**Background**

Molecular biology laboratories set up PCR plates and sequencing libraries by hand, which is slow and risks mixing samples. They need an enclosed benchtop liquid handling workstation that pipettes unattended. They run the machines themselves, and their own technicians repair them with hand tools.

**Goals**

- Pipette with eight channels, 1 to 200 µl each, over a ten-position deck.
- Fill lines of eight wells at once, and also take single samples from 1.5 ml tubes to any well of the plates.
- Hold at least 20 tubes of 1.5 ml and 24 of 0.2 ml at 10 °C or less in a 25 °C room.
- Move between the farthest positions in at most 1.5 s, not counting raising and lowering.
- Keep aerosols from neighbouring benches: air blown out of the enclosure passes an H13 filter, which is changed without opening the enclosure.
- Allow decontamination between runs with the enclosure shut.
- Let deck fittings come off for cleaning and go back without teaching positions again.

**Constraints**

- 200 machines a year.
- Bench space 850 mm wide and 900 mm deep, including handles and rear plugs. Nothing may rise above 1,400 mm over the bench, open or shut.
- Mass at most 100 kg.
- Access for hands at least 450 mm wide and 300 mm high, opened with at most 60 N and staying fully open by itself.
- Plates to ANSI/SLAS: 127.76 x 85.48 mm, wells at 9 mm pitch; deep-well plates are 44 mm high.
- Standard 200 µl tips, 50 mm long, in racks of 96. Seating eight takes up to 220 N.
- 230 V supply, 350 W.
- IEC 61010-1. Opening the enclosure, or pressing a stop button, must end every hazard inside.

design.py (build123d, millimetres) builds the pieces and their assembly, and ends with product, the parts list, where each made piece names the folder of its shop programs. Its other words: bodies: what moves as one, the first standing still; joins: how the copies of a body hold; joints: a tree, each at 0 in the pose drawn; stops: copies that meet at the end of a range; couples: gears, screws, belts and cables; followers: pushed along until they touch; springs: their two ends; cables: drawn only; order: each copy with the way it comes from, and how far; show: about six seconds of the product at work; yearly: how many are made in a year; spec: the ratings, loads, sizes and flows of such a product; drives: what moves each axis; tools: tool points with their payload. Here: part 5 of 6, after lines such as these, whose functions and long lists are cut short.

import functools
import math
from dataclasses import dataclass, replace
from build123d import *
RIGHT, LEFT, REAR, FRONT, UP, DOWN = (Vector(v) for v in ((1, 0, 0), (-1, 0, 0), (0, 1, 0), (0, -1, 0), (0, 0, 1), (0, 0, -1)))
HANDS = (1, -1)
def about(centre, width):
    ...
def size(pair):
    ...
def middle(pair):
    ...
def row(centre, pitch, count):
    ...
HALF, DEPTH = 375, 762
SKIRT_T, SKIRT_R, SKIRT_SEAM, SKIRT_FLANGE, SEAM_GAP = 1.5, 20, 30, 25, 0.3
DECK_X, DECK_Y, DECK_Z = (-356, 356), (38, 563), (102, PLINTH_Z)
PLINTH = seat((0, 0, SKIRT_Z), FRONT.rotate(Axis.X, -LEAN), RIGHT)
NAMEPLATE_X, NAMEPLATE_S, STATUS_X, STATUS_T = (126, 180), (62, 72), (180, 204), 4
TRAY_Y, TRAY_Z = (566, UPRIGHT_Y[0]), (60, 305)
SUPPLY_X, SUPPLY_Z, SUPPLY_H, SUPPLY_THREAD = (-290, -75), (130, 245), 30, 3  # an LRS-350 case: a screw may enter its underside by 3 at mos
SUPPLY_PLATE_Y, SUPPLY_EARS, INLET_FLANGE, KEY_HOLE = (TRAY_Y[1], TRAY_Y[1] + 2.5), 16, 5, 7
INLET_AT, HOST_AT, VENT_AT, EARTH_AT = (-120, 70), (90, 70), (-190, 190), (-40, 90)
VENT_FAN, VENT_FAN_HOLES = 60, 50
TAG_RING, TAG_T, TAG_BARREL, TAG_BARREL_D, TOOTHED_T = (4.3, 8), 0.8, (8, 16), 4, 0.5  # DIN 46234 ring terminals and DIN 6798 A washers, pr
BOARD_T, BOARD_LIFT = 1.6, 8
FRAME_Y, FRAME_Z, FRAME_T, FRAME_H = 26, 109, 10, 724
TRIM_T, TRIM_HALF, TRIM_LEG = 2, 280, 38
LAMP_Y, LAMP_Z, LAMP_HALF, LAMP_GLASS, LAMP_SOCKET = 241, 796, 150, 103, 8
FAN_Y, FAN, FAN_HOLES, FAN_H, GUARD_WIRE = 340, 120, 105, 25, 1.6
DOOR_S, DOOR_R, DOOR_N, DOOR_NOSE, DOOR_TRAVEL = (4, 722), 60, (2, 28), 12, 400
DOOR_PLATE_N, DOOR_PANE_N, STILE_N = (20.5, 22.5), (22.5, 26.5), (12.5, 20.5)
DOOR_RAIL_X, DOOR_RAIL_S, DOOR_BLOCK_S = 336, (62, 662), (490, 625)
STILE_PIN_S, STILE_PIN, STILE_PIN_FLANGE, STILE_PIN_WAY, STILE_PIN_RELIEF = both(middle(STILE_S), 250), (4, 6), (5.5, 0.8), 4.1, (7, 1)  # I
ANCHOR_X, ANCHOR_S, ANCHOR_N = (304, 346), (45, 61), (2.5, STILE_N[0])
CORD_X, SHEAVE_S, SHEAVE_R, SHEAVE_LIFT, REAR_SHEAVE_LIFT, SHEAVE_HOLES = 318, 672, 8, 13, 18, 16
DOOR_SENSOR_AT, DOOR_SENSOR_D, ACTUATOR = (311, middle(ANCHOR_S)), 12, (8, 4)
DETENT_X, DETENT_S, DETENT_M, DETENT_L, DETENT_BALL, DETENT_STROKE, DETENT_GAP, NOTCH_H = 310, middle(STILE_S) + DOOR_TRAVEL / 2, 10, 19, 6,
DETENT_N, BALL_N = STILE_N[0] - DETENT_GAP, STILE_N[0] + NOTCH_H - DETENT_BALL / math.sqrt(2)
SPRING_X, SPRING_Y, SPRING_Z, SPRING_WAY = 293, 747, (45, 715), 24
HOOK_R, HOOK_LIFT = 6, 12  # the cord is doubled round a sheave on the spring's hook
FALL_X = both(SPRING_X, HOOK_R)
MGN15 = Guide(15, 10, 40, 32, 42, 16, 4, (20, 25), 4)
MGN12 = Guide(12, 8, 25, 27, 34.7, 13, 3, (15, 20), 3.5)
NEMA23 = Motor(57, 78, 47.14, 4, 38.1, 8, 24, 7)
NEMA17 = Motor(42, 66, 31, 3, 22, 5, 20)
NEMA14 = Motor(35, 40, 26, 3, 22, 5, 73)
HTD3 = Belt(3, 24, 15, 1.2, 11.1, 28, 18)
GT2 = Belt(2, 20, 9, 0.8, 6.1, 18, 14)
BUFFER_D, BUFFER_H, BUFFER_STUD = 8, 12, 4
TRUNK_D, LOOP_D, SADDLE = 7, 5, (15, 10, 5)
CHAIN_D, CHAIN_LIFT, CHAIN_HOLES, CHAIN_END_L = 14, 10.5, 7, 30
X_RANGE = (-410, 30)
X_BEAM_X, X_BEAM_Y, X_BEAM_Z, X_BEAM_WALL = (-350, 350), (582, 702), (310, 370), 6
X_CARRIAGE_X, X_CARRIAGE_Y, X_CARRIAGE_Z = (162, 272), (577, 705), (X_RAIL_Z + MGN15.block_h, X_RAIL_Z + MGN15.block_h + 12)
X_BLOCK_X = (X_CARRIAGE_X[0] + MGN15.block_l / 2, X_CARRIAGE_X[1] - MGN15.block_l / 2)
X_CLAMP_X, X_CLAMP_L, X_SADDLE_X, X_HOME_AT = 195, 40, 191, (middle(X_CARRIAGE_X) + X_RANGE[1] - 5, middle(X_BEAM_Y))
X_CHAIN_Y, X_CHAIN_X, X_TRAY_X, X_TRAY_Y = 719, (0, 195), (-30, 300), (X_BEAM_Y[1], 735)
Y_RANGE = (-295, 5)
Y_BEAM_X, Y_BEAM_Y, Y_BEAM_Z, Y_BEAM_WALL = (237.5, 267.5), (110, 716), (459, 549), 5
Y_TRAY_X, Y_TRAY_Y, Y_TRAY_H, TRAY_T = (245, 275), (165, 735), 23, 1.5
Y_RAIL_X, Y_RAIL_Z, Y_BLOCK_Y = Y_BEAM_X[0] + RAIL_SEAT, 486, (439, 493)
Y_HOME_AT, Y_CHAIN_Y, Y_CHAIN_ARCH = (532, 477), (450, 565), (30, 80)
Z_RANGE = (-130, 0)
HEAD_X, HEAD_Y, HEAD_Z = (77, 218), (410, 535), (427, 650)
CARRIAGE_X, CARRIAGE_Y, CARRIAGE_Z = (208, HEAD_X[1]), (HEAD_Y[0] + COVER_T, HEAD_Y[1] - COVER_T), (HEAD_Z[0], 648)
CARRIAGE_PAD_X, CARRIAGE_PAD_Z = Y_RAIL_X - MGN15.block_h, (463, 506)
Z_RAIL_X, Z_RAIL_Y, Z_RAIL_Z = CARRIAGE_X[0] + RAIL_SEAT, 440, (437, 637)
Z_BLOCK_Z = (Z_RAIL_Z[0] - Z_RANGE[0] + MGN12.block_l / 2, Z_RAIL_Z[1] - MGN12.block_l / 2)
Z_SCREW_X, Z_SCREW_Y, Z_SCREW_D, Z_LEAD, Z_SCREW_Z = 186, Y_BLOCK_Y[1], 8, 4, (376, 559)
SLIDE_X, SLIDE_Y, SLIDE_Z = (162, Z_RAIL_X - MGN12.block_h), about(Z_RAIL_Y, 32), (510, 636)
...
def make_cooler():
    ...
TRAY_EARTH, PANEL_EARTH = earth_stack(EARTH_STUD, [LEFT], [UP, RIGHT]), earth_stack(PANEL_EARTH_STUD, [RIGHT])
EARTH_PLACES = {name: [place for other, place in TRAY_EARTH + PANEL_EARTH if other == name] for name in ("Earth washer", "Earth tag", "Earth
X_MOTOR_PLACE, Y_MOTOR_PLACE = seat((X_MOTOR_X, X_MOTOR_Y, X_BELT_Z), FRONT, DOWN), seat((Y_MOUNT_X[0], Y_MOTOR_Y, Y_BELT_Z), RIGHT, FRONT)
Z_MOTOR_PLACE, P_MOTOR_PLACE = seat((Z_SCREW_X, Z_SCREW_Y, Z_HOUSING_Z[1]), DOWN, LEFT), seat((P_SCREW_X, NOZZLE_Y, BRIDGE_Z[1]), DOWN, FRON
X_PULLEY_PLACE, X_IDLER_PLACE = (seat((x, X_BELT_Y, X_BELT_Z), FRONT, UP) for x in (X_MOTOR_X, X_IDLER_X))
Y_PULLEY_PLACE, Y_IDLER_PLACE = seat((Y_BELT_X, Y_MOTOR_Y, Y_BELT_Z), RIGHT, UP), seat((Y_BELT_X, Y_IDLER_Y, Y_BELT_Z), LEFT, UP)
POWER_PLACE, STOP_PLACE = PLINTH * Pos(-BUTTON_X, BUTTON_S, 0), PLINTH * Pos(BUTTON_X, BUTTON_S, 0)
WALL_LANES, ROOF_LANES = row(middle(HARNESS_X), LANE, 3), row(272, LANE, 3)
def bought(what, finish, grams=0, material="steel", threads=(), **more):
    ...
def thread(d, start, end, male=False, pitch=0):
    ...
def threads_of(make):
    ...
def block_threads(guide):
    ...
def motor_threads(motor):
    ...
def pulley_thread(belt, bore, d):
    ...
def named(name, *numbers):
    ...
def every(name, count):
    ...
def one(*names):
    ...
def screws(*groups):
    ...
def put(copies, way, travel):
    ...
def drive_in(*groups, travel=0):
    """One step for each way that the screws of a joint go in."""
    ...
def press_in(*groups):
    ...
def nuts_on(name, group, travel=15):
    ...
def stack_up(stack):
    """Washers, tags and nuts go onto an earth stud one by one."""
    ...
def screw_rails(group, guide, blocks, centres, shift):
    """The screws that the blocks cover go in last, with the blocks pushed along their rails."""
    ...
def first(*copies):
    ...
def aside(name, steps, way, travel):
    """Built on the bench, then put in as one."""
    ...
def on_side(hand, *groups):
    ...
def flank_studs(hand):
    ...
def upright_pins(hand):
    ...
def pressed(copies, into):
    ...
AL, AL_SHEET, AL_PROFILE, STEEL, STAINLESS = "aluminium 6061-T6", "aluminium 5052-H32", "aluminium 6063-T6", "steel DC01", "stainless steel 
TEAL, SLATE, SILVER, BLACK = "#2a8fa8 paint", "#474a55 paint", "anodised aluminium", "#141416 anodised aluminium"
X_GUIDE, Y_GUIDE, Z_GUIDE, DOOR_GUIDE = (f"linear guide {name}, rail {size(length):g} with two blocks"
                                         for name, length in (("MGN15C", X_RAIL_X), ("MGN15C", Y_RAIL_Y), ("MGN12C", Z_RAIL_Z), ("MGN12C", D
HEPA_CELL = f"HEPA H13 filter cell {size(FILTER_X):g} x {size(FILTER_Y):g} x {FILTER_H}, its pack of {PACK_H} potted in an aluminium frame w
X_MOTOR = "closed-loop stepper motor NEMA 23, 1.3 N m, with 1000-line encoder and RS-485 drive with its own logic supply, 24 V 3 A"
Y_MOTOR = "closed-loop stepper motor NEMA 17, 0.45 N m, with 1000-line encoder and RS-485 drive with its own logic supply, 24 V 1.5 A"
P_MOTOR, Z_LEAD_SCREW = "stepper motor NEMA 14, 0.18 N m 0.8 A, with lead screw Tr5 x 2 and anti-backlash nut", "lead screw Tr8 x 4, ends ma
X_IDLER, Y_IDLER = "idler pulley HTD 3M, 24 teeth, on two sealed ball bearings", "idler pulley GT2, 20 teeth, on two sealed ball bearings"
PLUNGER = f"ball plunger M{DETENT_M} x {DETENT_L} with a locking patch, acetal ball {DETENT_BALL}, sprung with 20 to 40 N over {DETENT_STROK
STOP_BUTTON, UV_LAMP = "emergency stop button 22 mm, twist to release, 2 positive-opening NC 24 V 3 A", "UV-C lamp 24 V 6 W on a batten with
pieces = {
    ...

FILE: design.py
    "Host socket": bought("panel socket USB-B with moulded-in M3 nuts", "black plastic", 15, "PVC", threads_of(make_host_socket)),
    "Vent fan": bought("fan 60 x 25, 24 V 2 W, with threaded inserts", "black plastic", 60, "PBT", [thread(4, (x, y, 0), (x, y, 10)) for x, y in square((VENT_FAN_HOLES,) * 2)]),
    "Filter fan": bought("fan 120 x 25, 24 V 12 W", "black plastic", 190, "PBT"), "Fan guard": bought("wire finger guard for a 120 mm fan", "black paint", 28),
    "X rail": bought(X_GUIDE, "steel", 590), "X block": bought(X_GUIDE, "steel", 59, threads=block_threads(MGN15)),
    "Y rail": bought(Y_GUIDE, "steel", 430), "Y block": bought(Y_GUIDE, "steel", 59, threads=block_threads(MGN15)),
    "Z rail": bought(Z_GUIDE, "steel", 130), "Z block": bought(Z_GUIDE, "steel", 34, threads=block_threads(MGN12)),
    "Door rail": bought(DOOR_GUIDE, "steel", 390), "Door block": bought(DOOR_GUIDE, "steel", 34, threads=block_threads(MGN12)),
    "Detent": bought(PLUNGER, "blackened steel", 8, threads=[thread(DETENT_M, (0, 0, -1), (0, 0, -DETENT_L), True)]), "Detent ball": bought(PLUNGER, "white plastic", 0, "acetal (POM)"),
    "Stile pin": bought("weld pin {} x {}, ISO 13918 UT".format(*STILE_PIN), "aluminium", 0, AL_SHEET),
    "Bumper": bought("polyurethane bumper 12 x 10 on an M4 stud, 1 J over 4 mm", "black rubber", 2, "rubber PU", [thread(4, (0, 0, 0), (0, 0, -BUFFER_STUD), True)]),
    "Buffer": bought("polyurethane stop buffer 8 x 12 on an M4 steel stud", "black rubber", 2, threads=[thread(4, (0, 0, 0), (0, 0, -BUFFER_STUD), True)]),  # its sleeve is soft
    "Home switch": bought("slotted optical sensor 5 to 24 V, with lead", "black plastic", 4, "PBT"),
    "X motor": bought(X_MOTOR, "black paint", 990, threads=motor_threads(NEMA23)), "X motor shaft": bought(X_MOTOR, "steel"),
    **{f"{axis} motor": bought(Y_MOTOR, "black paint", 420, threads=motor_threads(NEMA17)) for axis in "YZ"}, **{f"{axis} motor shaft": bought(Y_MOTOR, "steel") for axis in "YZ"},
    "Piston motor": bought(P_MOTOR, "black paint", 180, threads=motor_threads(NEMA14)), "Piston lead screw": bought(P_MOTOR, "stainless steel"),
    "Piston lead nut": bought(P_MOTOR, "brass", 9, "phosphor bronze", threads_of(make_piston_nut)),
    "X pulley": bought("timing pulley HTD 3M, 24 teeth, for 15 mm, bore 8", "aluminium", 24, "aluminium", pulley_thread(HTD3, NEMA23.shaft, X_GRUB.d)),
    "Y pulley": bought("timing pulley GT2, 20 teeth, for 9 mm, bore 5", "aluminium", 7, "aluminium", pulley_thread(GT2, NEMA17.shaft, Y_GRUB.d)),
    "X idler": bought(X_IDLER, "aluminium", 22, "aluminium"), "X idler hub": bought(X_IDLER, "steel", 6),
    "Y idler": bought(Y_IDLER, "aluminium", 5, "aluminium"), "Y idler hub": bought(Y_IDLER, "steel", 3),
    # Each belt is toothed, and its two ends meet under its clamp
    "X belt": bought("open-ended timing belt HTD 3M, 15 wide", "black rubber", 48, "rubber CR"), "Y belt": bought("open-ended timing belt GT2, 9 wide", "black rubber", 14, "rubber CR"),
    "X belt clamp": bought("toothed clamp plate for HTD 3M, 15 wide", "aluminium", 10, "aluminium"), "Y belt clamp": bought("toothed clamp plate for GT2, 9 wide", "aluminium", 3, "aluminium"),
    **{f"{axis} chain end": bought("end bracket of a cable chain 10 x 15, with strain relief", "black plastic", 5, "PA6") for axis in "XY"},
    "Z lead screw": bought(Z_LEAD_SCREW, "stainless steel", 58, threads=[thread(6, (0, 0, size(Z_JOURNAL)), (0, 0, COUPLING_Z[0] - Z_JOURNAL[0]), True, 0.75)]),
    "Z lead nut": bought(Z_LEAD_SCREW, "brass", 16, "phosphor bronze", threads_of(make_z_nut)),
    "Coupling": bought("flexible shaft coupling 18 x 23, bores 5 and 5", "aluminium", 13, "aluminium", threads_of(make_coupling)),
    "Guide bush": bought("oil-filled sintered bronze flanged bush 6 x 10 x 16, ISO 2795", "brass", 6, "sintered bronze"),
    "Guide rod": bought(f"hardened and ground shaft {GUIDE_D} f7 x {GUIDE_L}", "steel", 22),
    "Lamp batten": bought(UV_LAMP, "white plastic", 140, "PC"), "UV tube": bought(UV_LAMP, "clear", 25, "glass"),  # the tube twists out of its holders
    "Light strip": bought("self-adhesive LED light bar 24 V 7 W", "white plastic", 60, "aluminium"),

    "Filter frame": bought(HEPA_CELL, "#e6e6e8 anodised aluminium", 850, "aluminium"), "Filter pack": bought(HEPA_CELL, "white plastic", 1500, "glass fibre paper"),
    "Filter corner": bought(HEPA_CELL, "black plastic", 3, "PVC"), "Filter gasket": bought(HEPA_CELL, "black rubber", 10, "foam"),
    **{name: bought("ball-bearing sheave block 20 mm for cord", "stainless steel", 16) for name in ("Rear sheave", "Front sheave")},
    "Door switch": bought("coded magnetic safety switch M12 with two contacts, 24 V 0.1 A", "black plastic", 15, "PBT", [thread(DOOR_SENSOR_D, (0, 0, 0), (0, 0, 5 - DOOR_SENSOR_L), True, 1)]),
    "Door switch nut": bought("sensor nut M12 x 1", "brass", 3, "brass", [thread(DOOR_SENSOR_D, (0, 0, 0), (0, 0, 4), pitch=1)]),
    "Door actuator": bought("coded magnet 8 x 4 for the safety switch", "black plastic", 1, "ferrite"),
    "Waste bin": bought("autoclavable container GN 1/6, 100 deep, 1.5 litres", "black plastic", 110, "PP"),
    "Cooler": bought("Peltier plate cooler 24 V 40 W with thermistor, heat sink and blower", "white plastic", 650, "aluminium", threads_of(make_cooler)),
    "Green tip rack": bought("rack for 96 pipette tips", "#1f9a5c plastic", 22, "PP", prop=True), "Blue tip rack": bought("rack for 96 pipette tips", "#1e5cb8 plastic", 22, "PP", prop=True),
    "Tips": bought("96 pipette tips, 200 microlitres", "#e4e6e6 plastic", 30, "PP", prop=True),
    "Long tips": bought(f"96 extended pipette tips, 200 microlitres, {LONG_TIP_L} long", "#e4e6e6 plastic", 45, "PP", prop=True),
    "Deep-well plate": bought("deep-well plate, 96 wells, ANSI/SLAS", "#dcded8 plastic", 90, "PP", prop=True),
}
pieces["Roof"]["inside"] = SLATE
pieces["Nozzle"]["threads"] = [thread(NOZZLE_M, (0, 0, NOZZLE_RELIEF[1]), (0, 0, NOZZLE_THREAD), True)]
pieces["Ejector rod"]["threads"] = [thread(EJECTOR_M, (0, 0, -EJECTOR_RELIEF[1]), (0, 0, -EJECTOR_STUD), True)]
pieces["Cylinder block"]["threads"] = threads_of(make_cylinder_block)

bodies = {
    "frame": ["Base plate-1"],
    "arm": [*one("X carriage", "X belt clamp", "Flag", "Y beam", "Y cover", "Beam cap", "Y chain tray", "Y chain end", "Y rail", "Y motor mount", "Y motor", "Y idler hub", "Y axle nut", "Y belt", "Junction board"),
            *every("X block", 4), *every("Riser", 2), *every("Arm standoff", 2), *named("Stop block", 3, 4, 5), *named("Bumper", 1, 2), *every("Trunk saddle", 3), "X chain end-2", "Home switch-2",
            *screws(X_BLOCK_SCREWS, RISER_SCREWS, RISER_PINS, X_CLAMP_SCREWS, X_CHAIN_HEAD, FLAG_SCREWS["X"], ARM_BOLTS, Y_RAIL_SCREWS, Y_MOTOR_SCREWS, Y_MOUNT_SCREWS, Y_AXLE, CAP_SCREW, Y_TRAY_SCREWS,
                    Y_CHAIN_FOOT, ARM_BOARD_SCREWS, HOME_SCREWS["Y"], STOP_SCREWS["X striker"], STOP_SCREWS["Y stop"], *(TIE_SCREWS[name] for name in TRUNK_TIES))],
    "head": [*one("Y carriage", "Belt jaw", "Y belt clamp", "Chain arm", "Z rail", "Z housing", "Bearing retainer", "Z motor", "Head cover", "Board plate", "Head grommet", "Loop saddle"), *every("Y block", 2),
             *every("Chain arm nut", 2), *every("Z bearing outer", 2), *every("Head standoff", 2), *named("Stop block", 6, 7, 8), *named("Bumper", 3, 4), "Y chain end-2", "Flag-2", "Home switch-3", "Junction board-2",
             *screws(Y_BLOCK_SCREWS, JAW_SCREWS, Y_CLAMP_SCREWS, Y_CHAIN_HEAD, CHAIN_ARM_SCREWS, FLAG_SCREWS["Y"], Z_RAIL_SCREWS, Z_MOTOR_SCREWS, Z_HOUSING_SCREWS, HEAD_FRONT_SCREWS,
                     HEAD_REAR_SCREWS, BOARD_PLATE_SCREWS, HEAD_BOARD_SCREWS, HOME_SCREWS["Z"], STOP_SCREWS["Y striker"], STOP_SCREWS["Z stop"], TIE_SCREWS["Head"])],
    "pipette": [*one("Z slide", "Z lead nut", "Pipette plate", "Cylinder block", "Seal plate", "Motor bridge", "Piston motor", "Pipette board", "Pipette cover"), *every("Z block", 2), "Loop saddle-2",
                *every("Piston seal", CHANNELS), *every("Seal follower", CHANNELS), *every("Seal spring", CHANNELS),
                *every("Nozzle", CHANNELS), *every("Nozzle seal", CHANNELS), *every("Guide rod", 2), *every("Ejector spring", 2), *every("Pipette standoff", 4), "Flag-3", "Home switch-4",
                *screws(Z_BLOCK_SCREWS, Z_NUT_SCREWS, FLAG_SCREWS["Z"], PIPETTE_SCREWS, PIPETTE_PINS, CYLINDER_SCREWS, BRIDGE_SCREWS, SEAL_SCREWS, SEAL_PINS, P_MOTOR_SCREWS, PIPETTE_FRONT_SCREWS,
                        PIPETTE_REAR_SCREWS, PIPETTE_BOARD_SCREWS, HOME_SCREWS["Piston"], TIE_SCREWS["Bridge"])],
    "pistons": [*one("Piston bar", "Piston comb", "Stop pin", "Piston lead nut"), *every("Piston", CHANNELS), *every("Piston spring", CHANNELS), *every("Guide bush", 2), "Flag-4",
                *screws(COMB_SCREWS, P_NUT_SCREWS, FLAG_SCREWS["Piston"])],
    "ejector": ["Ejector plate-1", *every("Ejector rod", 2), *every("Ejector clip", 2), *every("Ejector nut", 2)],
    "x rotor": [*one("X motor shaft", "X pulley"), *X_GRUB.names], "x idler": ["X idler-1"],
    "y rotor": [*one("Y motor shaft", "Y pulley"), *Y_GRUB.names], "y idler": ["Y idler-1"],
    "z rotor": [*one("Z motor shaft", "Coupling", "Z lead screw", "Z lock nut"), *every("Z bearing inner", 2), *Z_GRUBS.names],
    "piston rotor": ["Piston lead screw-1"],
    "door": [*one("Door rim", "Door plate", "Door pane", "Handle", "Door actuator"), *every("Stile pin", 4), *every("Door stile", 2), *every("Door rail", 2), *every("Cord anchor", 2), *screws(DOOR_RAIL_SCREWS, ANCHOR_SCREWS, HANDLE_SCREWS)],
    "right hook": ["Hook block-1"], "left hook": ["Hook block-2"], "right ball": ["Detent ball-1"], "left ball": ["Detent ball-2"],
}

CARRIERS = {"Wide carrier": (every("Wide leg", 3), WIDE_PINS, WIDE_TOP_SCREWS), "Narrow carrier": ([*every("Narrow leg", 2), "Carrier back-1"], NARROW_PINS, NARROW_TOP_SCREWS)}

joins = [
    # TIG seams, ground flush before the powder coat
    *[["Plinth front-1", strip, "weld"] for strip in every("Plinth strip", 2)], ["Right cheek-1", "Cheek cap-1", "weld"], ["Left cheek-1", "Cheek cap-2", "weld"],
    # Spot welds
    *[[strip, "Roof-1", "weld"] for strip in every("Stud strip", 2)],
    # Stud welds
    *[[pin, "Door plate-1", "weld"] for pin in every("Stile pin", 4)],
    # The door is bonded with structural acrylic, its pane with foam tape
    *[["Door plate-1", other, "glue"] for other in ("Door rim-1", "Door pane-1", *every("Door stile", 2))],
    # Retaining compound; the guide rods set with the piston bar on them
    *[[rod, "Cylinder block-1", "glue"] for rod in every("Guide rod", 2)], ["Door actuator-1", "Cord anchor-1", "glue"],
    # The filter cell comes with its pack potted, and its corners and gaskets stuck on
    *[[copy, "Filter frame-1", "glue"] for copy in ("Filter pack-1", *every("Filter corner", 4), *every("Filter gasket", 2))],
    # Adhesive tape
    ["Nameplate-1", "Plinth front-1", "glue"], ["Button plate-1", "Plinth front-1", "glue"], ["Status light-1", "Plinth front-1", "glue"],
    ["Light strip-1", "Header-1", "glue"], ["Nut strip-1", "Rear wall-1", "glue"],
    *[[clip, "Rear wall-1", "glue"] for clip in named("Cable clip", 1, 2)], *[[clip, "Roof-1", "glue"] for clip in named("Cable clip", 3, 4, 5)],
    # Self-clinching nuts, studs and standoffs; pins and bushes
    *pressed(named("Cheek nut", 1, 2, 3), "Right cheek-1"), *pressed(named("Cheek nut", 4, 5, 6), "Left cheek-1"), *pressed(every("Strip nut", 10), "Nut strip-1"),
    *pressed(every("Tray standoff", 6) + screws(EARTH_STUD, SUPPLY_STUDS), "Electronics tray-1"), *pressed(every("X tray nut", 2), "X chain tray-1"), *pressed(every("Chain arm nut", 2), "Chain arm-1"),
    *pressed(screws(LAMP_STUDS, FAN_STUDS, SHEAVE_STUDS, CORD_STUDS, FLANGE_STUDS) + every("Filter nut", len(TOES)), "Roof-1"), *pressed(flank_studs(1), "Stud strip-1"), *pressed(flank_studs(-1), "Stud strip-2"),
    *pressed(PANEL_EARTH_STUD.names, "Rear panel-1"), *pressed(SEAL_PINS.names, "Cylinder block-1"), *pressed(["Stop pin-1", *every("Guide bush", 2)], "Piston bar-1"),
    *pressed(upright_pins(1), "Upright-1"), *pressed(upright_pins(-1), "Upright-2"), *pressed(RISER_PINS.names, "X carriage-1"), *pressed(PIPETTE_PINS.names, "Z slide-1"),
    *pressed(COLLAR_PIN.names, "Wide carrier-1"), *pressed(LID_PINS.names, "Deck-1"), *[[pin, leg, "press"] for legs, pins, _ in CARRIERS.values() for pin, leg in zip(pins.names, legs[::2])],
    *[[f"Grommet-{k}", wall, "snap"] for k, wall in enumerate(("X beam-1", "X beam-1", "Deck-1", "Deck-1"), 1)], ["Head grommet-1", "Board plate-1", "snap"],
    *[[clip, rod, "snap"] for clip, rod in zip(every("Ejector clip", 2), every("Ejector rod", 2))],
    *[[copy, "Wide carrier-1", "rests"] for copy in (*named("Tip holder", 1, 2), *named("Deep-well plate", 1, 2, 3), "Cooler collar-1", "Reagent tray-1")],
    *[[copy, "Narrow carrier-1", "rests"] for copy in ("Tip holder-3", "Deep-well plate-4")],
    ["Tube block-1", "Cooler-1", "rests"], ["Green tip rack-1", "Tip holder-1", "rests"], ["Blue tip rack-1", "Tip holder-2", "rests"], ["Plate block-1", "Tip holder-3", "rests"],
    ["Tips-1", "Green tip rack-1", "rests"], ["Long tips-1", "Plate block-1", "rests"], *[[f"Rack grid-{k}", f"Tip holder-{k}", "rests"] for k in (1, 2)],
    ["Waste bin-1", "Deck-1", "rests"], ["Waste lid-1", "Waste bin-1", "rests"],
]


def slide(name, on, moves, at, axis, travel, **more):
    return {"name": name, "type": "slide", "on": on, "moves": moves, "at": at, "axis": axis, "range": travel, **more}


def spindle(name, on, place):
    return {"name": name, "type": "hinge", "on": on, "moves": name, "at": place.position, "axis": Plane(place).z_dir}


BALL_IN = DETENT_N - DETENT_BALL / 2 - BALL_N

joints = [
    slide("x", "frame", "arm", (middle(X_CARRIAGE_X), middle(X_BEAM_Y), X_CARRIAGE_Z[0]), RIGHT, X_RANGE),
    slide("y", "arm", "head", (CARRIAGE_PAD_X, middle(Y_BLOCK_Y), Y_RAIL_Z), REAR, Y_RANGE),
    slide("z", "head", "pipette", (SLIDE_X[1], Z_RAIL_Y, middle(Z_BLOCK_Z)), UP, Z_RANGE),
    slide("pistons", "pipette", "pistons", (P_SCREW_X, NOZZLE_Y, middle(BAR_Z)), UP, P_RANGE),
    slide("ejector", "pipette", "ejector", (NOZZLE_X, NOZZLE_Y, CYLINDER_Z[0]), UP, (-EJECT, 0)),
    slide("door", "frame", "door", leaning(0, middle(DOOR_BLOCK_S), STILE_N[0]), ALONG_LEAN, (0, DOOR_TRAVEL), holds_by=["Detent ball-1", "Door stile-1"]),
    *[slide(f"{name} ball", "frame", f"{name} ball", leaning(hand * DETENT_X, DETENT_S, BALL_N), OUT, (BALL_IN, BALL_IN + DETENT_STROKE)) for name, hand in zip(("right", "left"), HANDS)],
    spindle("x rotor", "frame", X_PULLEY_PLACE), spindle("x idler", "frame", X_IDLER_PLACE), spindle("y rotor", "arm", Y_PULLEY_PLACE), spindle("y idler", "arm", Y_IDLER_PLACE),
    spindle("z rotor", "head", Z_MOTOR_PLACE), spindle("piston rotor", "pipette", P_MOTOR_PLACE),
    # Each hook hangs between two falls of its cord
    *[{"name": f"{name} cord", "type": "cord", "on": "frame", "moves": f"{name} hook", "at": (hand * FALL_X[0], SPRING_Y, ROOF_IN - REAR_SHEAVE_LIFT), "axis": DOWN, "range": (0, DOOR_TRAVEL / 2)}
      for name, hand in zip(("right", "left"), HANDS)],
]

stops = [{"joint": joint, "at": at, "between": between} for joint, at, between in (
    ("x", X_RANGE[0], ["Bumper-1", "Stop block-1"]), ("x", X_RANGE[1], ["Bumper-2", "Stop block-2"]), ("y", Y_RANGE[0], ["Bumper-3", "Stop block-4"]), ("y", Y_RANGE[1], ["Bumper-4", "Stop block-5"]),
    ("z", Z_RANGE[0], ["Z block-1", "Stop block-7"]), ("z", Z_RANGE[1], ["Z block-2", "Stop block-8"]), ("pistons", P_RANGE[0], ["Piston comb-1", "Seal screw-2"]), ("pistons", P_RANGE[1], ["Stop pin-1", "Motor bridge-1"]),
    ("ejector", 0, ["Ejector plate-1", "Nozzle-1"]), ("door", 0, ["Door rim-1", "Buffer-1"]), ("door", DOOR_TRAVEL, ["Cord anchor-1", "Buffer-3"]))]

couples = [
    # Each belt's clamp slides with its carriage, and the motor drives it
    {"follows": "x rotor", "drive": "x", "ratio": 360 / (HTD3.pitch * HTD3.teeth), "between": ["X pulley-1", "X belt clamp-1"], "belt": "X belt-1"},
    {"follows": "x idler", "drive": "x rotor", "between": ["X idler-1", "X pulley-1"], "belt": "X belt-1"},
    {"follows": "y rotor", "drive": "y", "ratio": 360 / (GT2.pitch * GT2.teeth), "between": ["Y pulley-1", "Y belt clamp-1"], "belt": "Y belt-1"},
    {"follows": "y idler", "drive": "y rotor", "between": ["Y idler-1", "Y pulley-1"], "belt": "Y belt-1"},
    {"follows": "z rotor", "drive": "z", "ratio": 360 / Z_LEAD, "between": ["Z lead screw-1", "Z lead nut-1"], "unit": True},
    {"follows": "piston rotor", "drive": "pistons", "ratio": 360 / P_LEAD, "between": ["Piston lead screw-1", "Piston lead nut-1"], "unit": True},
    *[{"follows": f"{name} cord", "drive": "door", "ratio": 0.5, "cable": True} for name in ("right", "left")],
]

springs = [
    *[{"copy": f"Ejector spring-{k + 1}", "from": ["pipette", (NOZZLE_X, y, SPRING_SEAT_Z)], "to": ["ejector", (NOZZLE_X, y, CLIP_Z)]} for k, y in enumerate(EJECTOR_Y)],
    *[{"copy": f"Seal spring-{k}", "from": ["pipette", (NOZZLE_X, y, CYLINDER_Z[1] - SEAL_SPRING["fitted_length"])], "to": ["pipette", (NOZZLE_X, y, CYLINDER_Z[1])]} for k, y in enumerate(CHANNEL_Y, 1)],
    *[{"copy": f"Door spring-{k}", "from": ["frame", (hand * SPRING_X, SPRING_Y, SPRING_Z[0])], "to": [f"{name} hook", (hand * SPRING_X, SPRING_Y, SPRING_Z[1])]}
      for k, name, hand in ((1, "right", 1), (2, "left", -1))],
]

# Set screws, the Y idler's axle, the Z lock nut, the ejector's nuts and the eye nuts go in with threadlocker
head_steps = [
    *aside("head", [
        first("Y carriage-1"), put("Belt jaw-1", RIGHT, 20), *drive_in(JAW_SCREWS), put("Flag-2", RIGHT, 20), *drive_in(FLAG_SCREWS["Y"]),
        put("Stop block-6", RIGHT, 20), *drive_in(STOP_SCREWS["Y striker"]), put("Bumper-3", FRONT, 15), put("Bumper-4", REAR, 15),
        put(["Z rail-1", *every("Z block", 2)], LEFT, 20), *screw_rails(Z_RAIL_SCREWS, MGN12, every("Z block", 2), [(0, 0, z) for z in Z_BLOCK_Z], DOWN * 110),
        put(named("Stop block", 7, 8), LEFT, 25), *drive_in(STOP_SCREWS["Z stop"]), put("Home switch-3", LEFT, 25), *drive_in(HOME_SCREWS["Z"]),
        *aside("z drive", [
            first("Z housing-1"),
            *aside("z spindle", [first(*one("Z lead screw", "Z lead nut")), put("Bearing retainer-1", UP, 40), put(one("Z bearing inner", "Z bearing outer"), UP, 40),
                                 put(["Z bearing inner-2", "Z bearing outer-2"], UP, 35), put("Z lock nut-1", UP, 25)], DOWN, 40),
            put("Coupling-1", UP, 45), put(one("Z motor", "Z motor shaft"), UP, 30), *drive_in(Z_MOTOR_SCREWS, Z_GRUBS, travel=60)], LEFT, 40), *drive_in(Z_HOUSING_SCREWS),
        *aside("z slide", [first("Z slide-1"), *press_in(PIPETTE_PINS), put("Flag-3", RIGHT, 15), *drive_in(FLAG_SCREWS["Z"])], LEFT, 60), *drive_in(Z_BLOCK_SCREWS, travel=45), *drive_in(Z_NUT_SCREWS)], LEFT, 100),
    *drive_in(Y_BLOCK_SCREWS, travel=65),
    # The belt's ends are laid on the jaw and clamped; then the idler is drawn forward in its slot and locked
    {"put": ["Y belt-1"], "in_place": "threaded"}, {"put": ["Y belt clamp-1"], "path": [UP * 4, FRONT * 90, LEFT * 40]}, *drive_in(Y_CLAMP_SCREWS),
    *aside("head board", [first("Board plate-1"), put("Head grommet-1", REAR, 15), put(every("Head standoff", 2), FRONT, 15), put("Junction board-2", FRONT, 20), *drive_in(HEAD_BOARD_SCREWS),
                          put("Loop saddle-1", FRONT, 20), *drive_in(TIE_SCREWS["Head"])], REAR, 40), *drive_in(BOARD_PLATE_SCREWS),
    *aside("pipette", [
        # Each nozzle's seal is slid over a sleeve onto its neck, and enters the gland behind the thread
        first("Cylinder block-1"), *[step for k in range(1, CHANNELS + 1) for step in aside(f"nozzle {k}", [first(f"Nozzle-{k}"), put(f"Nozzle seal-{k}", UP, 10)], DOWN, 20)],
        put(every("Guide rod", 2), UP, 30), *press_in(SEAL_PINS), *[put(every(name, CHANNELS), UP, 15) for name in ("Piston seal", "Seal follower", "Seal spring")], put("Seal plate-1", UP, 15), *drive_in(SEAL_SCREWS),
        put(every("Ejector spring", 2), UP, 35),
        *[step for k in (1, 2) for step in aside(f"ejector rod {k}", [first(f"Ejector rod-{k}"), put(f"Ejector clip-{k}", LEFT, 12)], UP, 95)],
        put("Ejector plate-1", DOWN, 25), put(every("Ejector nut", 2), DOWN, 15),
        *aside("plunger", [
            first("Piston bar-1"), put(["Stop pin-1", *every("Guide bush", 2)], UP, 30), put("Flag-4", UP, 20), *drive_in(FLAG_SCREWS["Piston"]),
            # The comb's screws draw the pistons up against their springs
            put(every("Piston spring", CHANNELS), DOWN, 15), *aside("comb", [first("Piston comb-1"), put(every("Piston", CHANNELS), RIGHT, 15)], DOWN, 15), *drive_in(COMB_SCREWS),
            *aside("piston drive", [first("Motor bridge-1"), put("Home switch-4", DOWN, 15), *drive_in(HOME_SCREWS["Piston"]), put("Loop saddle-2", LEFT, 15), *drive_in(TIE_SCREWS["Bridge"]),
                                    put(one("Piston motor", "Piston lead screw", "Piston lead nut"), UP, 90), *drive_in(P_MOTOR_SCREWS)], UP, 80), *drive_in(P_NUT_SCREWS)], UP, 100),
        put("Pipette plate-1", RIGHT, 20), *drive_in(CYLINDER_SCREWS, BRIDGE_SCREWS), put(every("Pipette standoff", 4), LEFT, 20), put("Pipette board-1", LEFT, 50), *drive_in(PIPETTE_BOARD_SCREWS)], LEFT, 70),
    *drive_in(PIPETTE_SCREWS), put("Pipette cover-1", LEFT, 140), *drive_in(PIPETTE_FRONT_SCREWS, PIPETTE_REAR_SCREWS),
    put("Head cover-1", LEFT, 160), *drive_in(HEAD_FRONT_SCREWS, HEAD_REAR_SCREWS),
]

order = [
    first("Base plate-1"), put(every("Levelling foot", 4), DOWN, 40), put(every("Eye bolt", 2), UP, 20),
    *[step for k, hand in enumerate(HANDS, 1) for step in aside(f"upright {k}", [first(f"Upright-{k}"), put(on_side(hand, UPRIGHT_PINS), DOWN, 20), put(on_side(hand, X_BEAM_PINS), UP, 20)], UP, 30)],
    *drive_in(UPRIGHT_SCREWS),
    *aside("x beam", [
        first("X beam-1"), put("Grommet-1", DOWN, 15), put("Grommet-2", UP, 15), put(["X rail-1", *named("X block", 1, 2)], UP, 20), put(["X rail-2", *named("X block", 3, 4)], UP, 20),
        *screw_rails(X_RAIL_SCREWS, MGN15, every("X block", 4), [(x, 0, 0) for x in X_BLOCK_X], LEFT * 200), put(named("Stop block", 1, 2), UP, 25), *drive_in(STOP_SCREWS["X stop"]),
        put("Home switch-1", UP, 30), *drive_in(HOME_SCREWS["X"]),
        *aside("x chain tray", [first("X chain tray-1"), *nuts_on("X tray nut", X_CHAIN_FOOT), put("X chain end-1", UP, 40), *drive_in(X_CHAIN_FOOT)], REAR, 20), *drive_in(X_TRAY_SCREWS)], UP, 150),
    *drive_in(X_BEAM_SCREWS, travel=90),

    *aside("x carriage", [first("X carriage-1"), *press_in(RISER_PINS), put(every("Riser", 2), UP, 20), *drive_in(RISER_SCREWS), put("Flag-1", DOWN, 15), *drive_in(FLAG_SCREWS["X"]),
                          put("Stop block-3", DOWN, 20), *drive_in(STOP_SCREWS["X striker"]), put("Bumper-1", LEFT, 15), put("Bumper-2", RIGHT, 15),
                          put("Trunk saddle-1", UP, 20), put("Trunk saddle-2", LEFT, 20), *drive_in(TIE_SCREWS["Carriage"], TIE_SCREWS["Riser"]),
                          put("X chain end-2", UP, 20), *drive_in(X_CHAIN_HEAD)], UP, 90), *drive_in(X_BLOCK_SCREWS),
    *aside("x drive", [first("X motor bracket-1"), put(one("X motor", "X motor shaft"), REAR, 35), *drive_in(X_MOTOR_SCREWS), put("X pulley-1", FRONT, 50), *drive_in(X_GRUB)], UP, 100), *drive_in(X_BRACKET_SCREWS),
    *aside("x idler", [first("X idler bracket-1"), put(one("X idler hub", "X idler"), FRONT, 20), *drive_in(X_AXLE), put("X axle nut-1", REAR, 20)], UP, 100), *drive_in(X_TENSION_SCREWS),
    {"put": ["X belt-1"], "in_place": "threaded"}, {"put": ["X belt clamp-1"], "path": [(0, 0, 6), (0, -40, 0), (0, 0, 80)]}, *drive_in(X_CLAMP_SCREWS),
    *aside("electronics", [first("Electronics tray-1"), put(every("Tray standoff", 6), FRONT, 15), *drive_in(EARTH_STUD, SUPPLY_STUDS), *stack_up(TRAY_EARTH),
                           *aside("supply", [first("Supply plate-1"), put("Power supply-1", REAR, 20), *drive_in(SUPPLY_SCREWS)], REAR, 20), *nuts_on("Supply nut", SUPPLY_STUDS),
                           put("Main board-1", REAR, 20), *drive_in(MAIN_SCREWS)], FRONT, 80), *drive_in(TRAY_SCREWS),
    put(every("Deck standoff", 8), UP, 20),
    *aside("deck", [first("Deck-1"), put(named("Grommet", 3, 4), UP, 15), *press_in(LID_PINS), put("Cooler-1", UP, 70), *drive_in(COOLER_SCREWS),
                    # Each carrier is its legs' jig: they are screwed to it first, and fixed to the deck where it holds them
                    *[step for name, (legs, pins, top_screws) in CARRIERS.items()
                      for step in aside(name.lower(), [first(*legs), *press_in(pins), put(f"{name}-1", UP, 40), *drive_in(top_screws)], UP, 90)],
                    *drive_in(LEG_SCREWS), *press_in(COLLAR_PIN)], UP, 400), *drive_in(DECK_SCREWS),
    put("Housing front-1", UP, 370), *drive_in(HOUSING_SCREWS), put("Ledge-1", UP, 40), *drive_in(LEDGE_SCREWS),
    *aside("plinth", [first("Plinth front-1"), put("Plinth strip-1", DOWN, 15), put("Plinth strip-2", UP, 15), put(one("Button plate", "Nameplate"), FRONT, 20), put("Status light-1", -OUT, 40),
                      put("Power button-1", OUT, 45), put(one("Stop switch", "Stop knob"), OUT, 45), put(every("Panel nut", 2), -OUT, 45)], FRONT, 60), *drive_in(PLINTH_SCREWS),
    *aside("right cheek", [first("Right cheek-1"), put("Cheek cap-1", UP, 20), put(named("Cheek nut", 1, 2, 3), FRONT, 10)], RIGHT, 50),
    *aside("left cheek", [first("Left cheek-1"), put("Cheek cap-2", UP, 20), put(named("Cheek nut", 4, 5, 6), FRONT, 10)], LEFT, 50), *drive_in(CHEEK_SCREWS),
    *aside("arm", [
        first("Y beam-1"), put(["Y rail-1", *every("Y block", 2)], LEFT, 20), *screw_rails(Y_RAIL_SCREWS, MGN15, every("Y block", 2), [(0, y, 0) for y in Y_BLOCK_Y], FRONT * 200),
        put(named("Stop block", 4, 5), LEFT, 25), put(["Home switch-2", "Trunk saddle-3"], LEFT, 25), *drive_in(STOP_SCREWS["Y stop"], HOME_SCREWS["Y"], TIE_SCREWS["Beam"]),
        *aside("y drive", [first("Y motor mount-1"), put(one("Y motor", "Y motor shaft"), LEFT, 30), *drive_in(Y_MOTOR_SCREWS), put("Y pulley-1", RIGHT, 30), *drive_in(Y_GRUB)], LEFT, 40),
        *drive_in(Y_MOUNT_SCREWS), put(one("Y idler hub", "Y idler"), LEFT, 25), *drive_in(Y_AXLE), {"put": ["Y axle nut-1"], "path": [RIGHT * 10, FRONT * 40]},
        put(every("Arm standoff", 2), LEFT, 25), put("Junction board-1", LEFT, 30), *drive_in(ARM_BOARD_SCREWS), *head_steps], UP, 200),
    *drive_in(ARM_BOLTS, travel=120), put("Beam cap-1", FRONT, 25), put("Y cover-1", UP, 110), *drive_in(CAP_SCREW), put("Y chain tray-1", UP, 30), *drive_in(Y_TRAY_SCREWS),
    put("Y chain end-1", UP, 35), *drive_in(Y_CHAIN_FOOT, travel=35),
    *aside("chain arm", [first("Chain arm-1"), *nuts_on("Chain arm nut", Y_CHAIN_HEAD), put("Y chain end-2", UP, 40), *drive_in(Y_CHAIN_HEAD)], RIGHT, 70), *drive_in(CHAIN_ARM_SCREWS),
    put(every("Tip holder", 3), UP, 80), *drive_in(RACK_SCREWS), put(every("Rack grid", 2), UP, 20), put([*every("Deep-well plate", 4), *one("Cooler collar", "Reagent tray")], UP, 80),
    put(one("Tube block", "Green tip rack", "Blue tip rack", "Plate block"), UP, 60), put(one("Tips", "Long tips"), UP, 85),
    put("Waste bin-1", UP, 200), *aside("waste lid", [first("Waste lid-1"), put("Waste chute-1", UP, 20), *drive_in(CHUTE_SCREWS)], UP, 100),
    put(every("Door spring", 2), UP, 450), put(every("Hook block", 2), UP, 20),
    *aside("hood", [
        first("Roof-1"), *drive_in(LAMP_STUDS, FAN_STUDS, SHEAVE_STUDS, CORD_STUDS, FLANGE_STUDS), *nuts_on("Filter nut", FILTER_SCREWS),
        *[step for k, hand in enumerate(HANDS, 1) for step in aside(f"stud strip {k}", [first(f"Stud strip-{k}"), put(flank_studs(hand), RIGHT * hand, 25)], DOWN, 330)],
        put(one("Lamp batten", "UV tube"), DOWN, 400), *nuts_on("Lamp nut", LAMP_STUDS), put("Filter fan-1", DOWN, 400), put("Fan guard-1", DOWN, 400), *nuts_on("Fan nut", FAN_STUDS),
        put(every("Eye nut", 2), DOWN, 30), put(every("Rear sheave", 2), DOWN, 400), *nuts_on("Sheave nut", SHEAVE_STUDS), put(named("Cable clip", 3, 4, 5), DOWN, 400),
        {"put": ["Right side-1"], "path": [LEFT * 25, DOWN * 400]}, {"put": ["Left side-1"], "path": [RIGHT * 25, DOWN * 400]}, *nuts_on("Roof nut", ROOF_STUDS),
        put("Side pane-1", LEFT, 30), put("Side pane-2", RIGHT, 30), *drive_in(PANE_SCREWS),
        *aside("rear wall", [first("Rear wall-1"), *aside("nut strip", [first("Nut strip-1"), *nuts_on("Strip nut", WALL_SCREWS)], FRONT, 60), put(named("Cable clip", 1, 2), FRONT, 60)], REAR, 70),
        *nuts_on("Wall nut", WALL_STUDS), *nuts_on("Flange nut", FLANGE_STUDS),
        *aside("front", [
            first("Front frame-1"), put(every("Buffer", 4), OUT, 20), put(every("Front sheave", 2), -OUT, 35), *drive_in(SHEAVE_SCREWS),
            put("Door switch-1", OUT, 45), put("Door switch nut-1", -OUT, 35),
            *aside("door", [first("Door rim-1"), *aside("door plate", [first("Door plate-1"), put(every("Stile pin", 4), -OUT, 15)], -OUT, 35), put(every("Door stile", 2), -OUT, 30),
                            put("Door pane-1", OUT, 20), put("Handle-1", OUT, 20), *drive_in(HANDLE_SCREWS),
                            put(["Door rail-1", *named("Door block", 1, 2)], -OUT, 25), put(["Door rail-2", *named("Door block", 3, 4)], -OUT, 25),
                            *drive_in(DOOR_RAIL_SCREWS), put(every("Cord anchor", 2), -OUT, 25), *drive_in(ANCHOR_SCREWS), put("Door actuator-1", -OUT, 15)], OUT, 40),
            # The blocks' screws are tightened last, once the door has been run up and down
            put(every("Float bush", len(DOOR_BLOCK_HOLES)), -OUT, 20), *drive_in(DOOR_BLOCK_SCREWS), *[put([f"Detent-{k}", f"Detent ball-{k}"], -OUT, 30) for k in (1, 2)],
            put(every("Corner post", 2), -OUT, 40), *drive_in(POST_SCREWS), *aside("header", [first("Header-1"), put("Light strip-1", DOWN, 45)], REAR, 50), put("Sill-1", REAR, 50),
            *drive_in(HEADER_SCREWS, SILL_SCREWS)], FRONT, 120), *drive_in(SIDE_SCREWS)], UP, 700),
    {"put": HOOD_SCREWS.names, "path": [UP * 80, FRONT * 120], "aside": dict.fromkeys(bodies["door"], ALONG_LEAN * DOOR_TRAVEL)},  # with the door open
    *aside("rear panel", [first("Rear panel-1"), *drive_in(PANEL_EARTH_STUD), *stack_up(PANEL_EARTH),
                          put(one("Mains inlet", "Host socket", "Vent fan"), FRONT, 20), *drive_in(INLET_SCREWS, HOST_SCREWS, VENT_SCREWS), *nuts_on("Inlet nut", INLET_SCREWS)], REAR, 70),
    *drive_in(PANEL_SCREWS, WALL_SCREWS),
    # The filter is changed from outside
    put([*one("Filter frame", "Filter pack"), *every("Filter corner", 4), *every("Filter gasket", 2)], UP, 30), put(every("Filter clamp", len(TOES)), UP, 90), *drive_in(FILTER_SCREWS),
]


def cable(d, finish, *runs):
    """Each run is a body, and the points (where, heading) that it carries."""
    return {"d": d, "finish": finish, "through": [[body, Vector(at), Vector(way).normalized()] for body, *points in runs for at, way in points]}


def out_of(place, at):
    return (place * Pos(*at)).position, Plane(place).z_dir


def into(place, at):
    return (place * Pos(*at)).position, -Plane(place).z_dir


def main(name, shift=0):
    u, v = MAIN_PLUGS[name]
    return out_of(make_main_board.place, (u, v + shift, BOARD_T))


def socket(plugs, name):
    return *plugs[name], BOARD_T


def motor_plug(place, motor):
    return (place * Pos(motor.square / 2 + MOTOR_PLUG, 0, 6 - motor.length)).position, -Plane(place).x_dir


def barrel(tag, way):
    """The mouth of an earth tag; way is 1 for a wire that leaves it, and -1 for one that enters."""
    return (tag * Pos(TAG_BARREL[1], 0, TAG_BARREL_D / 2)).position, Plane(tag).x_dir * way


def terminal(k):
    """On the supply's strip, from below: L, N, earth, minus, plus."""
    return SUPPLY_X[1] - 8, SUPPLY_PLATE_Y[1] + SUPPLY_H - 12, middle(SUPPLY_Z) + (-38, -28, -18, 12, 22)[k]


def under_deck(name, x):
    """From the main board down, and forward under the tray."""
    at, _ = main(name)
    return main(name), ((at.X, at.Y + 35, at.Z - 45), DOWN), ((x, TRAY_Y[0], TRAY_Z[0] - 22), FRONT)


def up_to_roof(name, lane):
    """From the main board through the ledge's notch, up the rear corner, and forward under the roof, in clips."""
    (at, _), x, y = main(name), WALL_LANES[lane], WALL_Y - CLIP_LIFT
    return (main(name), ((at.X + 50, 640, 250 - 6 * lane), (1, 0.6, 0)), ((298, 700, 262 - 6 * lane), (1, 1, 0)), ((316, 736, 285 - 6 * lane), (0, 1, 1)), ((x, y, 335), UP), ((x, y, 765), UP),
            ((x, 715, 798), FRONT), (((x + ROOF_LANES[lane]) / 2, 655, 803), (-0.6, -1, 0.15)), *(under_roof(lane, along) for along in (590, 425)))


def under_roof(lane, y):
    return (ROOF_LANES[lane], y, ROOF_IN - CLIP_LIFT), FRONT


def tied(saddle, d):
    """Straight through a saddle."""
    at, up, along = saddle
    return [(at + up * (SADDLE[2] + d / 2) + along * u, along) for u in about(0, SADDLE[0])]


def chain_run(low, high, way, spare, arch=None):
    """Out along the tray, round the loop, and back to the moving end. arch: how high the upper run stands above that end, and how far from it."""
    loop = max(low.dot(way), high.dot(way)) + spare
    crest = [high + UP * arch[0] + way * arch[1]] if arch else []
    out, back = (end + way * (loop - end.dot(way)) for end in (low, *(crest or [high])))
    return (low, way), (out, way), ((out + back) / 2 + way * (back - out).length / 2, UP), *((at, -way) for at in (back, *crest, high))


def cord(name, hand):
    """Braided aramid: from the door over two sheaves, down round the hook's, and up to its knot in the eye nut."""
    live, dead, hook, axle = hand * FALL_X[0], hand * FALL_X[1], SPRING_Z[1] + HOOK_LIFT, ROOF_IN - REAR_SHEAVE_LIFT
    start, end = leaning(hand * (CORD_X - 0.8), SHEAVE_S + SHEAVE_R + 2.2, -FRAME_T - 6), Vector(live, SHEAVE_Y - 26, axle + SHEAVE_R - 1)
    return cable(1.5, "#606468 plastic", ("door", (leaning(hand * CORD_X, ANCHOR_S[0], CORD_N), ALONG_LEAN)),
                 ("frame", (leaning(hand * CORD_X, SHEAVE_S, CORD_N), ALONG_LEAN), (leaning(hand * CORD_X, SHEAVE_S + SHEAVE_R, CORD_N - SHEAVE_R), -OUT), (start, end - start), (end, end - start),
                  ((live, SHEAVE_Y, axle + SHEAVE_R), REAR), ((live, SPRING_Y, axle), DOWN)),
                 (f"{name} hook", ((live, SPRING_Y, hook), DOWN), ((hand * SPRING_X, SPRING_Y, hook - HOOK_R), RIGHT * hand), ((dead, SPRING_Y, hook), UP)),
                 ("frame", ((dead, SPRING_Y, ROOF_IN - EYE_NUT_H), UP)))


SHEATH, EARTH_WIRE = "#303034 plastic", "#9ab82a plastic"
INLET_END, (INLET_TAG, SUPPLY_TAG, LINK_TAG, PANEL_TAG) = DEPTH - INLET_L, EARTH_PLACES["Earth tag"]
X_LOW, X_HIGH = Vector(X_CHAIN_X[0], X_CHAIN_Y, X_TRAY_Z + CHAIN_LIFT), Vector(X_CHAIN_X[1], X_CHAIN_Y, X_CARRIAGE_Z[1] + CHAIN_LIFT)
Y_LOW, Y_HIGH = Vector(middle(Y_TRAY_X), Y_CHAIN_Y[0], Y_TRAY_Z + CHAIN_LIFT), Vector(middle(Y_TRAY_X), Y_CHAIN_Y[1], CHAIN_SHELF_Z + CHAIN_LIFT)
X_MOUTH, Y_MOUTH = RIGHT * CHAIN_END_L / 2, FRONT * CHAIN_END_L / 2
X_RUN, Y_RUN = chain_run(X_LOW + X_MOUTH, X_HIGH + X_MOUTH, RIGHT, 30), chain_run(Y_LOW + Y_MOUTH, Y_HIGH + Y_MOUTH, FRONT, 25, Y_CHAIN_ARCH)
PIPETTE_BOARD_PLACE, LOOP_LEGS = make_pipette_board.place, (LOOP_Y, BOARD_PLATE_Y[0] - SADDLE[2] - LOOP_D / 2)

# Rails
#   230 V 2 A: inlet with switch, fuse and filter -> supply. Earth: inlet -> stud on the tray -> supply and rear panel, each wire in a tag of its own.
#   24 V 14.6 A: supply -> main board, where each branch has its own fuse.
#   24 V auxiliary, 1.6 A: fuse 2.5 A -> power button -> controller (3.3 V), vent fan 0.1 A, filter fan 0.5 A, light 0.3 A and status light 0.02 A (by MOSFETs), and the two below.
#   24 V logic, 0.3 A: fuse 1 A -> the drives' encoders and controllers, the pipette's controller and the four home switches. It stays on when the door opens, so no axis loses its place.
#   Safety loop, two channels: fuse 0.5 A -> one contact of the stop button -> one of the coded door switch -> the coil of a force-guided relay, K1 or K2.
#     Their contacts lie in series, so either cuts the drives and the UV lamp. The controller reads both channels and both relays' NC contacts, and starts only if all agree.
#     A MOSFET ahead of the relays ramps the rail up after they have closed. A bleeder empties its drain within 0.5 s of each stop,
#     and the controller closes the relays only once it reads that drain under 1 V, so that they make no inrush. It reads the rail behind them too.
#   24 V drives, 6.8 A at the peak: fuse 8 A -> that MOSFET -> K1 -> K2. With the logic rail and the RS-485 bus it goes
#     by a fuse of 4 A to the X motor (own drive and encoder, 3 A), and by one of 5 A through the X chain (5 x 0.75 mm2) to the arm's junction board;
#     from there by 2 A to the Y motor (1.5 A), and by 3 A through the Y chain to the head's junction board;
#     from there by 2 A to the Z motor (1.5 A), and by 3 A and a hanging loop (5 x 0.25 mm2) to the pipette board, whose TMC2226 drives the piston motor (0.8 A) and reports a stall.
#   UV lamp 0.3 A: from behind both relays by a fuse of 1 A and a MOSFET. Lamp, stop button, door switch and power button each have a plug that fits nowhere else.
#   Home switches: X -> main board; Y and Z -> their drives' inputs, by the junction boards; pistons -> pipette board.
#   24 V cooler 1.7 A: fuse 2.5 A, and a MOSFET on the main board, which reads its thermistor. Host: USB socket -> main board.
# No axis has a brake: the Z screw holds the pipette by its motor's detent, and bumpers stop X and Y if they coast.
# The filter fan blows the hood's air up through the cell and out. The vent fan blows inward, so that it draws none of that air out unfiltered.
cables = [
    *[cord(name, hand) for name, hand in zip(("right", "left"), HANDS)],
    *[cable(2.5, finish, ("frame", ((INLET_AT[0] + 7 * hand, INLET_END, INLET_AT[1] + 12), FRONT), (terminal(k), FRONT))) for k, hand, finish in ((0, 1, "#6a3a1c plastic"), (1, -1, "#2050b0 plastic"))],
    cable(2.5, EARTH_WIRE, ("frame", ((INLET_AT[0], INLET_END, INLET_AT[1] - 10), FRONT), ((-95, 605, 85), FRONT), barrel(INLET_TAG, -1))),
    cable(2.5, EARTH_WIRE, ("frame", barrel(LINK_TAG, 1), ((0, 605, 85), REAR), ((-25, 730, 60), REAR), barrel(PANEL_TAG, -1))),
    cable(2.5, EARTH_WIRE, ("frame", barrel(SUPPLY_TAG, 1), ((-55, 612, 140), (-0.5, 1, 1)), (terminal(2), FRONT))),
    *[cable(3.5, finish, ("frame", main("supply", 2.5 * hand), ((-35, 625, 205 + 4 * hand), LEFT), (terminal(k), FRONT))) for k, hand, finish in ((3, -1, "black plastic"), (4, 1, "#c02020 plastic"))],
    cable(4, SHEATH, ("frame", *under_deck("power", 30), ((-220, 330, 50), (-1, -1.5, 0)), out_of(POWER_PLACE, (0, 0, LABEL_T - BUTTON_L)))),
    cable(4, SHEATH, ("frame", *under_deck("stop", 122), ((240, 330, 50), (1, -2, 0)), out_of(STOP_PLACE, (0, 0, -BUTTON_L)))),
    cable(3, SHEATH, ("frame", *under_deck("door", 180), ((270, 300, 40), (1, -4, 0)), ((*DECK_WAYS[0], DECK_Z[0] - 8), UP), ((*DECK_WAYS[0], DECK_Z[1] + 15), UP),
                      (leaning(*DOOR_SENSOR_AT, -DOOR_SENSOR_L), OUT))),
    cable(4, SHEATH, ("frame", *under_deck("status", 200), ((middle(STATUS_X), 300, 70), FRONT), out_of(PLINTH, (middle(STATUS_X), middle(NAMEPLATE_S), -SKIRT_T - STATUS_T)))),
    cable(5, SHEATH, ("frame", *under_deck("cooler", 62), ((-60, 360, 40), (-1, -2, 0)), ((*DECK_WAYS[1], DECK_Z[0] - 8), UP), ((*DECK_WAYS[1], COOLER_Z[0]), UP))),
    cable(4, SHEATH, ("frame", main("host"), ((HOST_AT[0], DEPTH - HOST_L, HOST_AT[1]), REAR))),
    cable(4, SHEATH, ("frame", main("vent fan"), ((-70, 700, 150), (-1, 1, 0)), ((VENT_AT[0] + VENT_FAN / 2, DEPTH - FAN_H / 2, VENT_AT[1] - 15), LEFT))),
    cable(6, SHEATH, ("frame", main("x motor"), ((-120, 660, 272), (-1, 0.4, 0)), ((-260, 718, 290), (-1, 0.2, 0.5)), motor_plug(X_MOTOR_PLACE, NEMA23))),
    cable(2, SHEATH, ("frame", main("x home"), ((190, 625, 275), RIGHT), ((*X_SENSOR_WAY, X_BEAM_Z[0] - 5), UP), ((*X_SENSOR_WAY, X_BEAM_Z[1] - 3), UP),
                      ((X_HOME_AT[0] + 3.5, X_HOME_AT[1] + 4.5, X_BEAM_Z[1] + 8), LEFT))),
    cable(4, SHEATH, ("frame", *up_to_roof("filter fan", 0), ((220, FAN_Y + 40, ROOF_IN - CLIP_LIFT), LEFT), ((FAN / 2, FAN_Y + 40, ROOF_IN - 10), LEFT))),
    cable(4, SHEATH, ("frame", *up_to_roof("uv", 1), under_roof(1, 295), ((228, LAMP_Y + 10, ROOF_IN - CLIP_LIFT), LEFT), ((LAMP_HALF, LAMP_Y + 10, ROOF_IN - 9), LEFT))),
    cable(4, SHEATH, ("frame", *up_to_roof("light", 2), under_roof(2, 160), ((LIGHT[0] / 2, LIGHT_AT[1], ROOF_IN - TRIM_T - 4), LEFT))),
    # The trunk runs in two cable chains
    cable(CHAIN_D, "black plastic", ("frame", *X_RUN[:2]), ("arm", *X_RUN[2:])),

    cable(CHAIN_D, "black plastic", ("arm", *Y_RUN[:2]), ("head", *Y_RUN[2:])),
    cable(TRUNK_D, SHEATH, ("frame", main("arm"), ((20, 670, 250), (-1, 1, 0)), (X_LOW + (-60, 0, -60), LEFT), (X_LOW + (-90, 0, -30), UP), (X_LOW + LEFT * 60, RIGHT), *X_RUN[:2]),
          ("arm", *X_RUN[2:], (X_HIGH - X_MOUTH, LEFT), (X_HIGH + (-34, -16, -1), FRONT), *(point for saddle in TRUNK_TIES.values() for point in tied(saddle, TRUNK_D)),
           ((203, 627, 476), FRONT), into(ARM_BOARD_PLACE, socket(JUNCTION_PLUGS, "in")))),
    cable(4, SHEATH, ("arm", out_of(ARM_BOARD_PLACE, socket(JUNCTION_PLUGS, "motor")), motor_plug(Y_MOTOR_PLACE, NEMA17))),
    cable(2, SHEATH, ("arm", out_of(ARM_BOARD_PLACE, socket(JUNCTION_PLUGS, "home")), ((212, 572, 475), FRONT), ((Y_BEAM_X[0] - 7, Y_HOME_AT[0] + 3.5, Y_HOME_AT[1] - 4.5), FRONT))),
    cable(TRUNK_D, SHEATH, ("arm", out_of(ARM_BOARD_PLACE, socket(JUNCTION_PLUGS, "out")), ((204, 592, 526), UP), ((228, 592, 586), (1, -0.2, 0.2)), (Y_LOW + (0, 105, 16), (0, -1, -0.4)),
                      (Y_LOW + REAR * 50, FRONT), *Y_RUN[:2]),
          ("head", *Y_RUN[2:], (Y_HIGH - Y_MOUTH, REAR), ((232, 610, 648), LEFT), ((155, 603, 634), LEFT), ((HEAD_INLET_AT[0], HEAD_Y[1] + 30, HEAD_INLET_AT[1]), FRONT),
           ((HEAD_INLET_AT[0], HEAD_Y[1] - 18, HEAD_INLET_AT[1]), FRONT), ((134, 496, 620), (1, 0, -1)), into(HEAD_BOARD_PLACE, socket(JUNCTION_PLUGS, "in")))),
    cable(4, SHEATH, ("head", out_of(HEAD_BOARD_PLACE, socket(JUNCTION_PLUGS, "motor")), ((142, 484, 608), UP), motor_plug(Z_MOTOR_PLACE, NEMA17))),
    cable(2, SHEATH, ("head", out_of(HEAD_BOARD_PLACE, socket(JUNCTION_PLUGS, "home")), ((133, 504, 592), DOWN), ((150, 516, 569), RIGHT), ((178, 523, 567), RIGHT), ((201, 523, 548), DOWN),
                      ((CARRIAGE_X[0] - 7, Z_HOME_AT[0] + 4.5, Z_HOME_AT[1] + 3.5), DOWN))),
    # The pipette's lead hangs in a loop of 38 radius between two saddles, and rolls as Z moves
    cable(LOOP_D, SHEATH, ("head", out_of(HEAD_BOARD_PLACE, socket(JUNCTION_PLUGS, "out")), ((112, 499, 594), (-1, 0, 1)), ((97, 511, 604), (-0.5, 1, 0)), *tied(LOOP_TIES["Head"], LOOP_D),
                           ((LOOP_X, LOOP_LEGS[1], LOOP_Z), DOWN)),
          ("pipette", ((LOOP_X, middle(LOOP_LEGS), LOOP_Z - size(LOOP_LEGS) / 2), FRONT), ((LOOP_X, LOOP_LEGS[0], LOOP_Z), UP), *tied(LOOP_TIES["Bridge"], LOOP_D),
           ((LOOP_X + 5, LOOP_Y - 3, 590), UP), into(PIPETTE_BOARD_PLACE, socket(PIPETTE_PLUGS, "in")))),
    cable(3, SHEATH, ("pipette", out_of(PIPETTE_BOARD_PLACE, socket(PIPETTE_PLUGS, "motor")), ((131, 435, 575), LEFT), ((120, 435, 564), DOWN), ((120, 446, 553), REAR), motor_plug(P_MOTOR_PLACE, NEMA14))),
    cable(2, SHEATH, ("pipette", out_of(PIPETTE_BOARD_PLACE, socket(PIPETTE_PLUGS, "home")), ((107, 480, 569), (-1, 2, -0.5)), ((96, 505, 523), DOWN), ((110, 516, 504), RIGHT),
                      ((P_HOME_AT[0] - 3.5, P_HOME_AT[1] + 4.5, BRIDGE_Z[0] - 7), RIGHT))),
]


def over(column, line, well):
    """X and Y that set the nozzles over one line of eight wells."""
    return {"x": row(COLUMNS[column], WELL_PITCH, 12)[well] - NOZZLE_X, "y": ROWS[line] - NOZZLE_Y}


def nozzle_over(channel, x, y):
    """X and Y that set one nozzle over a place: 0 is the front one, and -1 the rear one."""
    return {"x": x - NOZZLE_X, "y": y - CHANNEL_Y[channel]}


def seating(rack_top):
    """Z that seats the nozzles in a rack's tips."""
    return {"z": rack_top + TIP_COLLAR - NOZZLE_CONE[2] - NOZZLE_END_Z}


def dipping(z, tip=TIP_L):
    """Z that brings the tips' points to a height."""
    return {"z": z + tip - NOZZLE_CONE[2] - NOZZLE_END_Z}


def holding(microlitres):
    """Where the pistons stand with so much drawn."""
    return {"pistons": round(P_ZERO + microlitres / PER_MM, 2)}


def ejecting(tip):
    return {**dipping(CHUTE_TOP - 5, tip), "pistons": P_RANGE[0]}


WASTE, RAISED, LIFTED = {"x": CHUTE_AT[0] - NOZZLE_X, "y": CHUTE_AT[1] - NOZZLE_Y}, {"z": 0}, {"z": -35}

show = [{"move": move, "seconds": seconds} for move, seconds in (
    ({**over(0, 1, 5), **holding(0)}, 1.1), (seating(HOLDER_TOP + RACK_T), 0.5), (RAISED, 0.4), (over(1, 0, 3), 0.5), (dipping(NEST_Z + 4), 0.5), (holding(200), 0.4), (LIFTED, 0.3),
    ({**over(0, 0, 1), **holding(200 + AIR_GAP)}, 0.5), (dipping(NEST_Z + 10), 0.3), (holding(-BLOW_OUT), 0.4), (LIFTED, 0.3), (WASTE, 0.8), (ejecting(TIP_L), 0.4), ({**RAISED, **holding(0)}, 0.4),
    (nozzle_over(0, *wells(at=HOLDER_AT[2])[CHANNELS - 1]), 0.5), (seating(HOLDER_TOP + PLATE_BLOCK[2]), 0.4), (RAISED, 0.4),
    (nozzle_over(0, COOLER_AT[0] + TUBES_X, COOLER_AT[1]), 0.4), (dipping(COLD_Z + TUBE_BLOCK[2] - TUBE_DEPTH + 3, LONG_TIP_L), 0.4), (holding(100), 0.3), (RAISED, 0.3),
    (nozzle_over(0, *wells(at=DEEP_WELL_AT[1])[-CHANNELS]), 0.4), (dipping(NEST_Z + 10, LONG_TIP_L), 0.3), (holding(-BLOW_OUT), 0.3), (RAISED, 0.3),
    (WASTE, 0.4), (ejecting(LONG_TIP_L), 0.4), ({**RAISED, **holding(0)}, 0.4), ({"x": 0, "y": 0}, 0.8), ({"door": DOOR_TRAVEL}, 0.9), ({"door": 0}, 0.8))]
